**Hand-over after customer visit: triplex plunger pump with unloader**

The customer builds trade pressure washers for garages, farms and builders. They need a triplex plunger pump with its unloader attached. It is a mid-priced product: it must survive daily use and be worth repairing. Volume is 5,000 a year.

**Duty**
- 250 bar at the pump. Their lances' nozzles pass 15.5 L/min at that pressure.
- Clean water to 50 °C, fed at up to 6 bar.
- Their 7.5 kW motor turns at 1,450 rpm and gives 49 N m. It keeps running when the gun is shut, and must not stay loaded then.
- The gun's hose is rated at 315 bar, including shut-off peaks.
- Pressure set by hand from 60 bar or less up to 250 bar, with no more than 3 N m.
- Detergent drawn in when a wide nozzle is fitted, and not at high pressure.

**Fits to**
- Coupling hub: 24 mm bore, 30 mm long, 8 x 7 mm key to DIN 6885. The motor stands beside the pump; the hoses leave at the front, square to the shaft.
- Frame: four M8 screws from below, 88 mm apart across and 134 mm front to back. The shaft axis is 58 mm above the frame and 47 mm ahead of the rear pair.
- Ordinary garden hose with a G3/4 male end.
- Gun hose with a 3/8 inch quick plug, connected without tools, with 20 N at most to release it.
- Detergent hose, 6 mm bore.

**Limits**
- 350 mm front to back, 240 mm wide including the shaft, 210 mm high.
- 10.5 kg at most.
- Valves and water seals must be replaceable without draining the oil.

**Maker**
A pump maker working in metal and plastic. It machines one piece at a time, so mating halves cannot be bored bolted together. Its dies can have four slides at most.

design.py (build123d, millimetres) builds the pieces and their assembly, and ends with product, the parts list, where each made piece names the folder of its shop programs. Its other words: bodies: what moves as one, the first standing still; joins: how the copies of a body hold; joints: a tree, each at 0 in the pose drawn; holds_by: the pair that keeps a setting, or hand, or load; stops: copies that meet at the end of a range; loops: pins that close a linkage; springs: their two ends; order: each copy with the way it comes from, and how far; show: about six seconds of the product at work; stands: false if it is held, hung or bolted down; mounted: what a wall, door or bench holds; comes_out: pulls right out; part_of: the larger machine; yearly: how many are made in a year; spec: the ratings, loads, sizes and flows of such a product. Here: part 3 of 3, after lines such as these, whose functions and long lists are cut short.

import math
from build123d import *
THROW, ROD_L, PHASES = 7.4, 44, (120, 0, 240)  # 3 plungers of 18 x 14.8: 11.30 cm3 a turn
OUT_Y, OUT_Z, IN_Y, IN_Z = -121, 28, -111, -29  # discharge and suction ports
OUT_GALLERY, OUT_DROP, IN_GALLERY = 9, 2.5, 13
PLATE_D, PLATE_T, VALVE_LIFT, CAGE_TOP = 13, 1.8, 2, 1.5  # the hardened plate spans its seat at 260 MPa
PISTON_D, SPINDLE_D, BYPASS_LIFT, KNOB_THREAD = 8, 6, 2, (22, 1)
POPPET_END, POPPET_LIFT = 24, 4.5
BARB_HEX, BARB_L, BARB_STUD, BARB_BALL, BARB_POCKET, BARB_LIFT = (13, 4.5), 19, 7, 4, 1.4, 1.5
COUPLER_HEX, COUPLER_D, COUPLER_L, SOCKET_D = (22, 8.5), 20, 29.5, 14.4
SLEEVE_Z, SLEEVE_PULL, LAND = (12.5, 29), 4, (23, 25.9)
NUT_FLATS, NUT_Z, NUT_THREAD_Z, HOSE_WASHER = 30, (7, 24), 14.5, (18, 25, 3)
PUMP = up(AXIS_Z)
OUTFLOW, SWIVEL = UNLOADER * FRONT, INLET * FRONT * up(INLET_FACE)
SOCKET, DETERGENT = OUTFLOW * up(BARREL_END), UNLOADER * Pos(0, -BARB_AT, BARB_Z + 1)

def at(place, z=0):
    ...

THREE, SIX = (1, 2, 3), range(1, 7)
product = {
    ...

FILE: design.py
    "spec": {
        "grams": 9200,
        "mates": [["Swivel nut-1", "G3/4"]],
        "work": [{"drive": "crank", "by": "motor", "out": "plunger 2", "travel": 2 * THROW, "newtons": 6400, "rated": 49000}],
        "loads": [{"joint": "crank", "newton_metres": 49}, *[{"in": name, "bar": 250} for name in
                  ("Manifold-1", "Discharge bolt-1", "Unloader body-1", "Piston housing-1", "Barb-1", "Coupler body-1")], {"in": "Inlet body-1", "bar": 6}],
        # The six valves open in turn, never all at once, and the water is at 250 bar only from the plungers to the bypass seat and the injector
        "flows": [{"of": "water", "bar": 250, "in": at(SWIVEL, NUT_Z[1] - 1), "out": at(SOCKET, COUPLER_L - 1), "bore": 2,
                   "open": {**{f"valve {k}": VALVE_LIFT for k in SIX}, "check valve": POPPET_LIFT}, "shut": {**{f"valve {k}": 0 for k in SIX}, "check valve": 0}},
                  {"of": "water", "bar": 250, "in": at(PUMP * Pos(0, OUT_Y, OUT_Z - OUT_DROP)), "out": at(SWIVEL, NUT_Z[1] - 1),
                   "open": {"bypass": BYPASS_LIFT}, "shut": {"bypass": 0}},
                  {"of": "soapy water", "bar": 1, "in": at(DETERGENT, BARB_L - 1), "out": at(SOCKET, COUPLER_L - 1),
                   "open": {"detergent": BARB_LIFT}, "shut": {"detergent": 0}}]},
    "show": [{"move": {"sleeve": SLEEVE_PULL, "swivel": 180}, "seconds": 0.7}, {"move": {"sleeve": 0}, "seconds": 0.3},
             {"move": {"crank": 720, "knob": -720, "check valve": POPPET_LIFT}, "seconds": 3, "steady": True},
             {"move": {"crank": 1200, "bypass": BYPASS_LIFT, "check valve": 0}, "seconds": 2, "steady": True}],
}
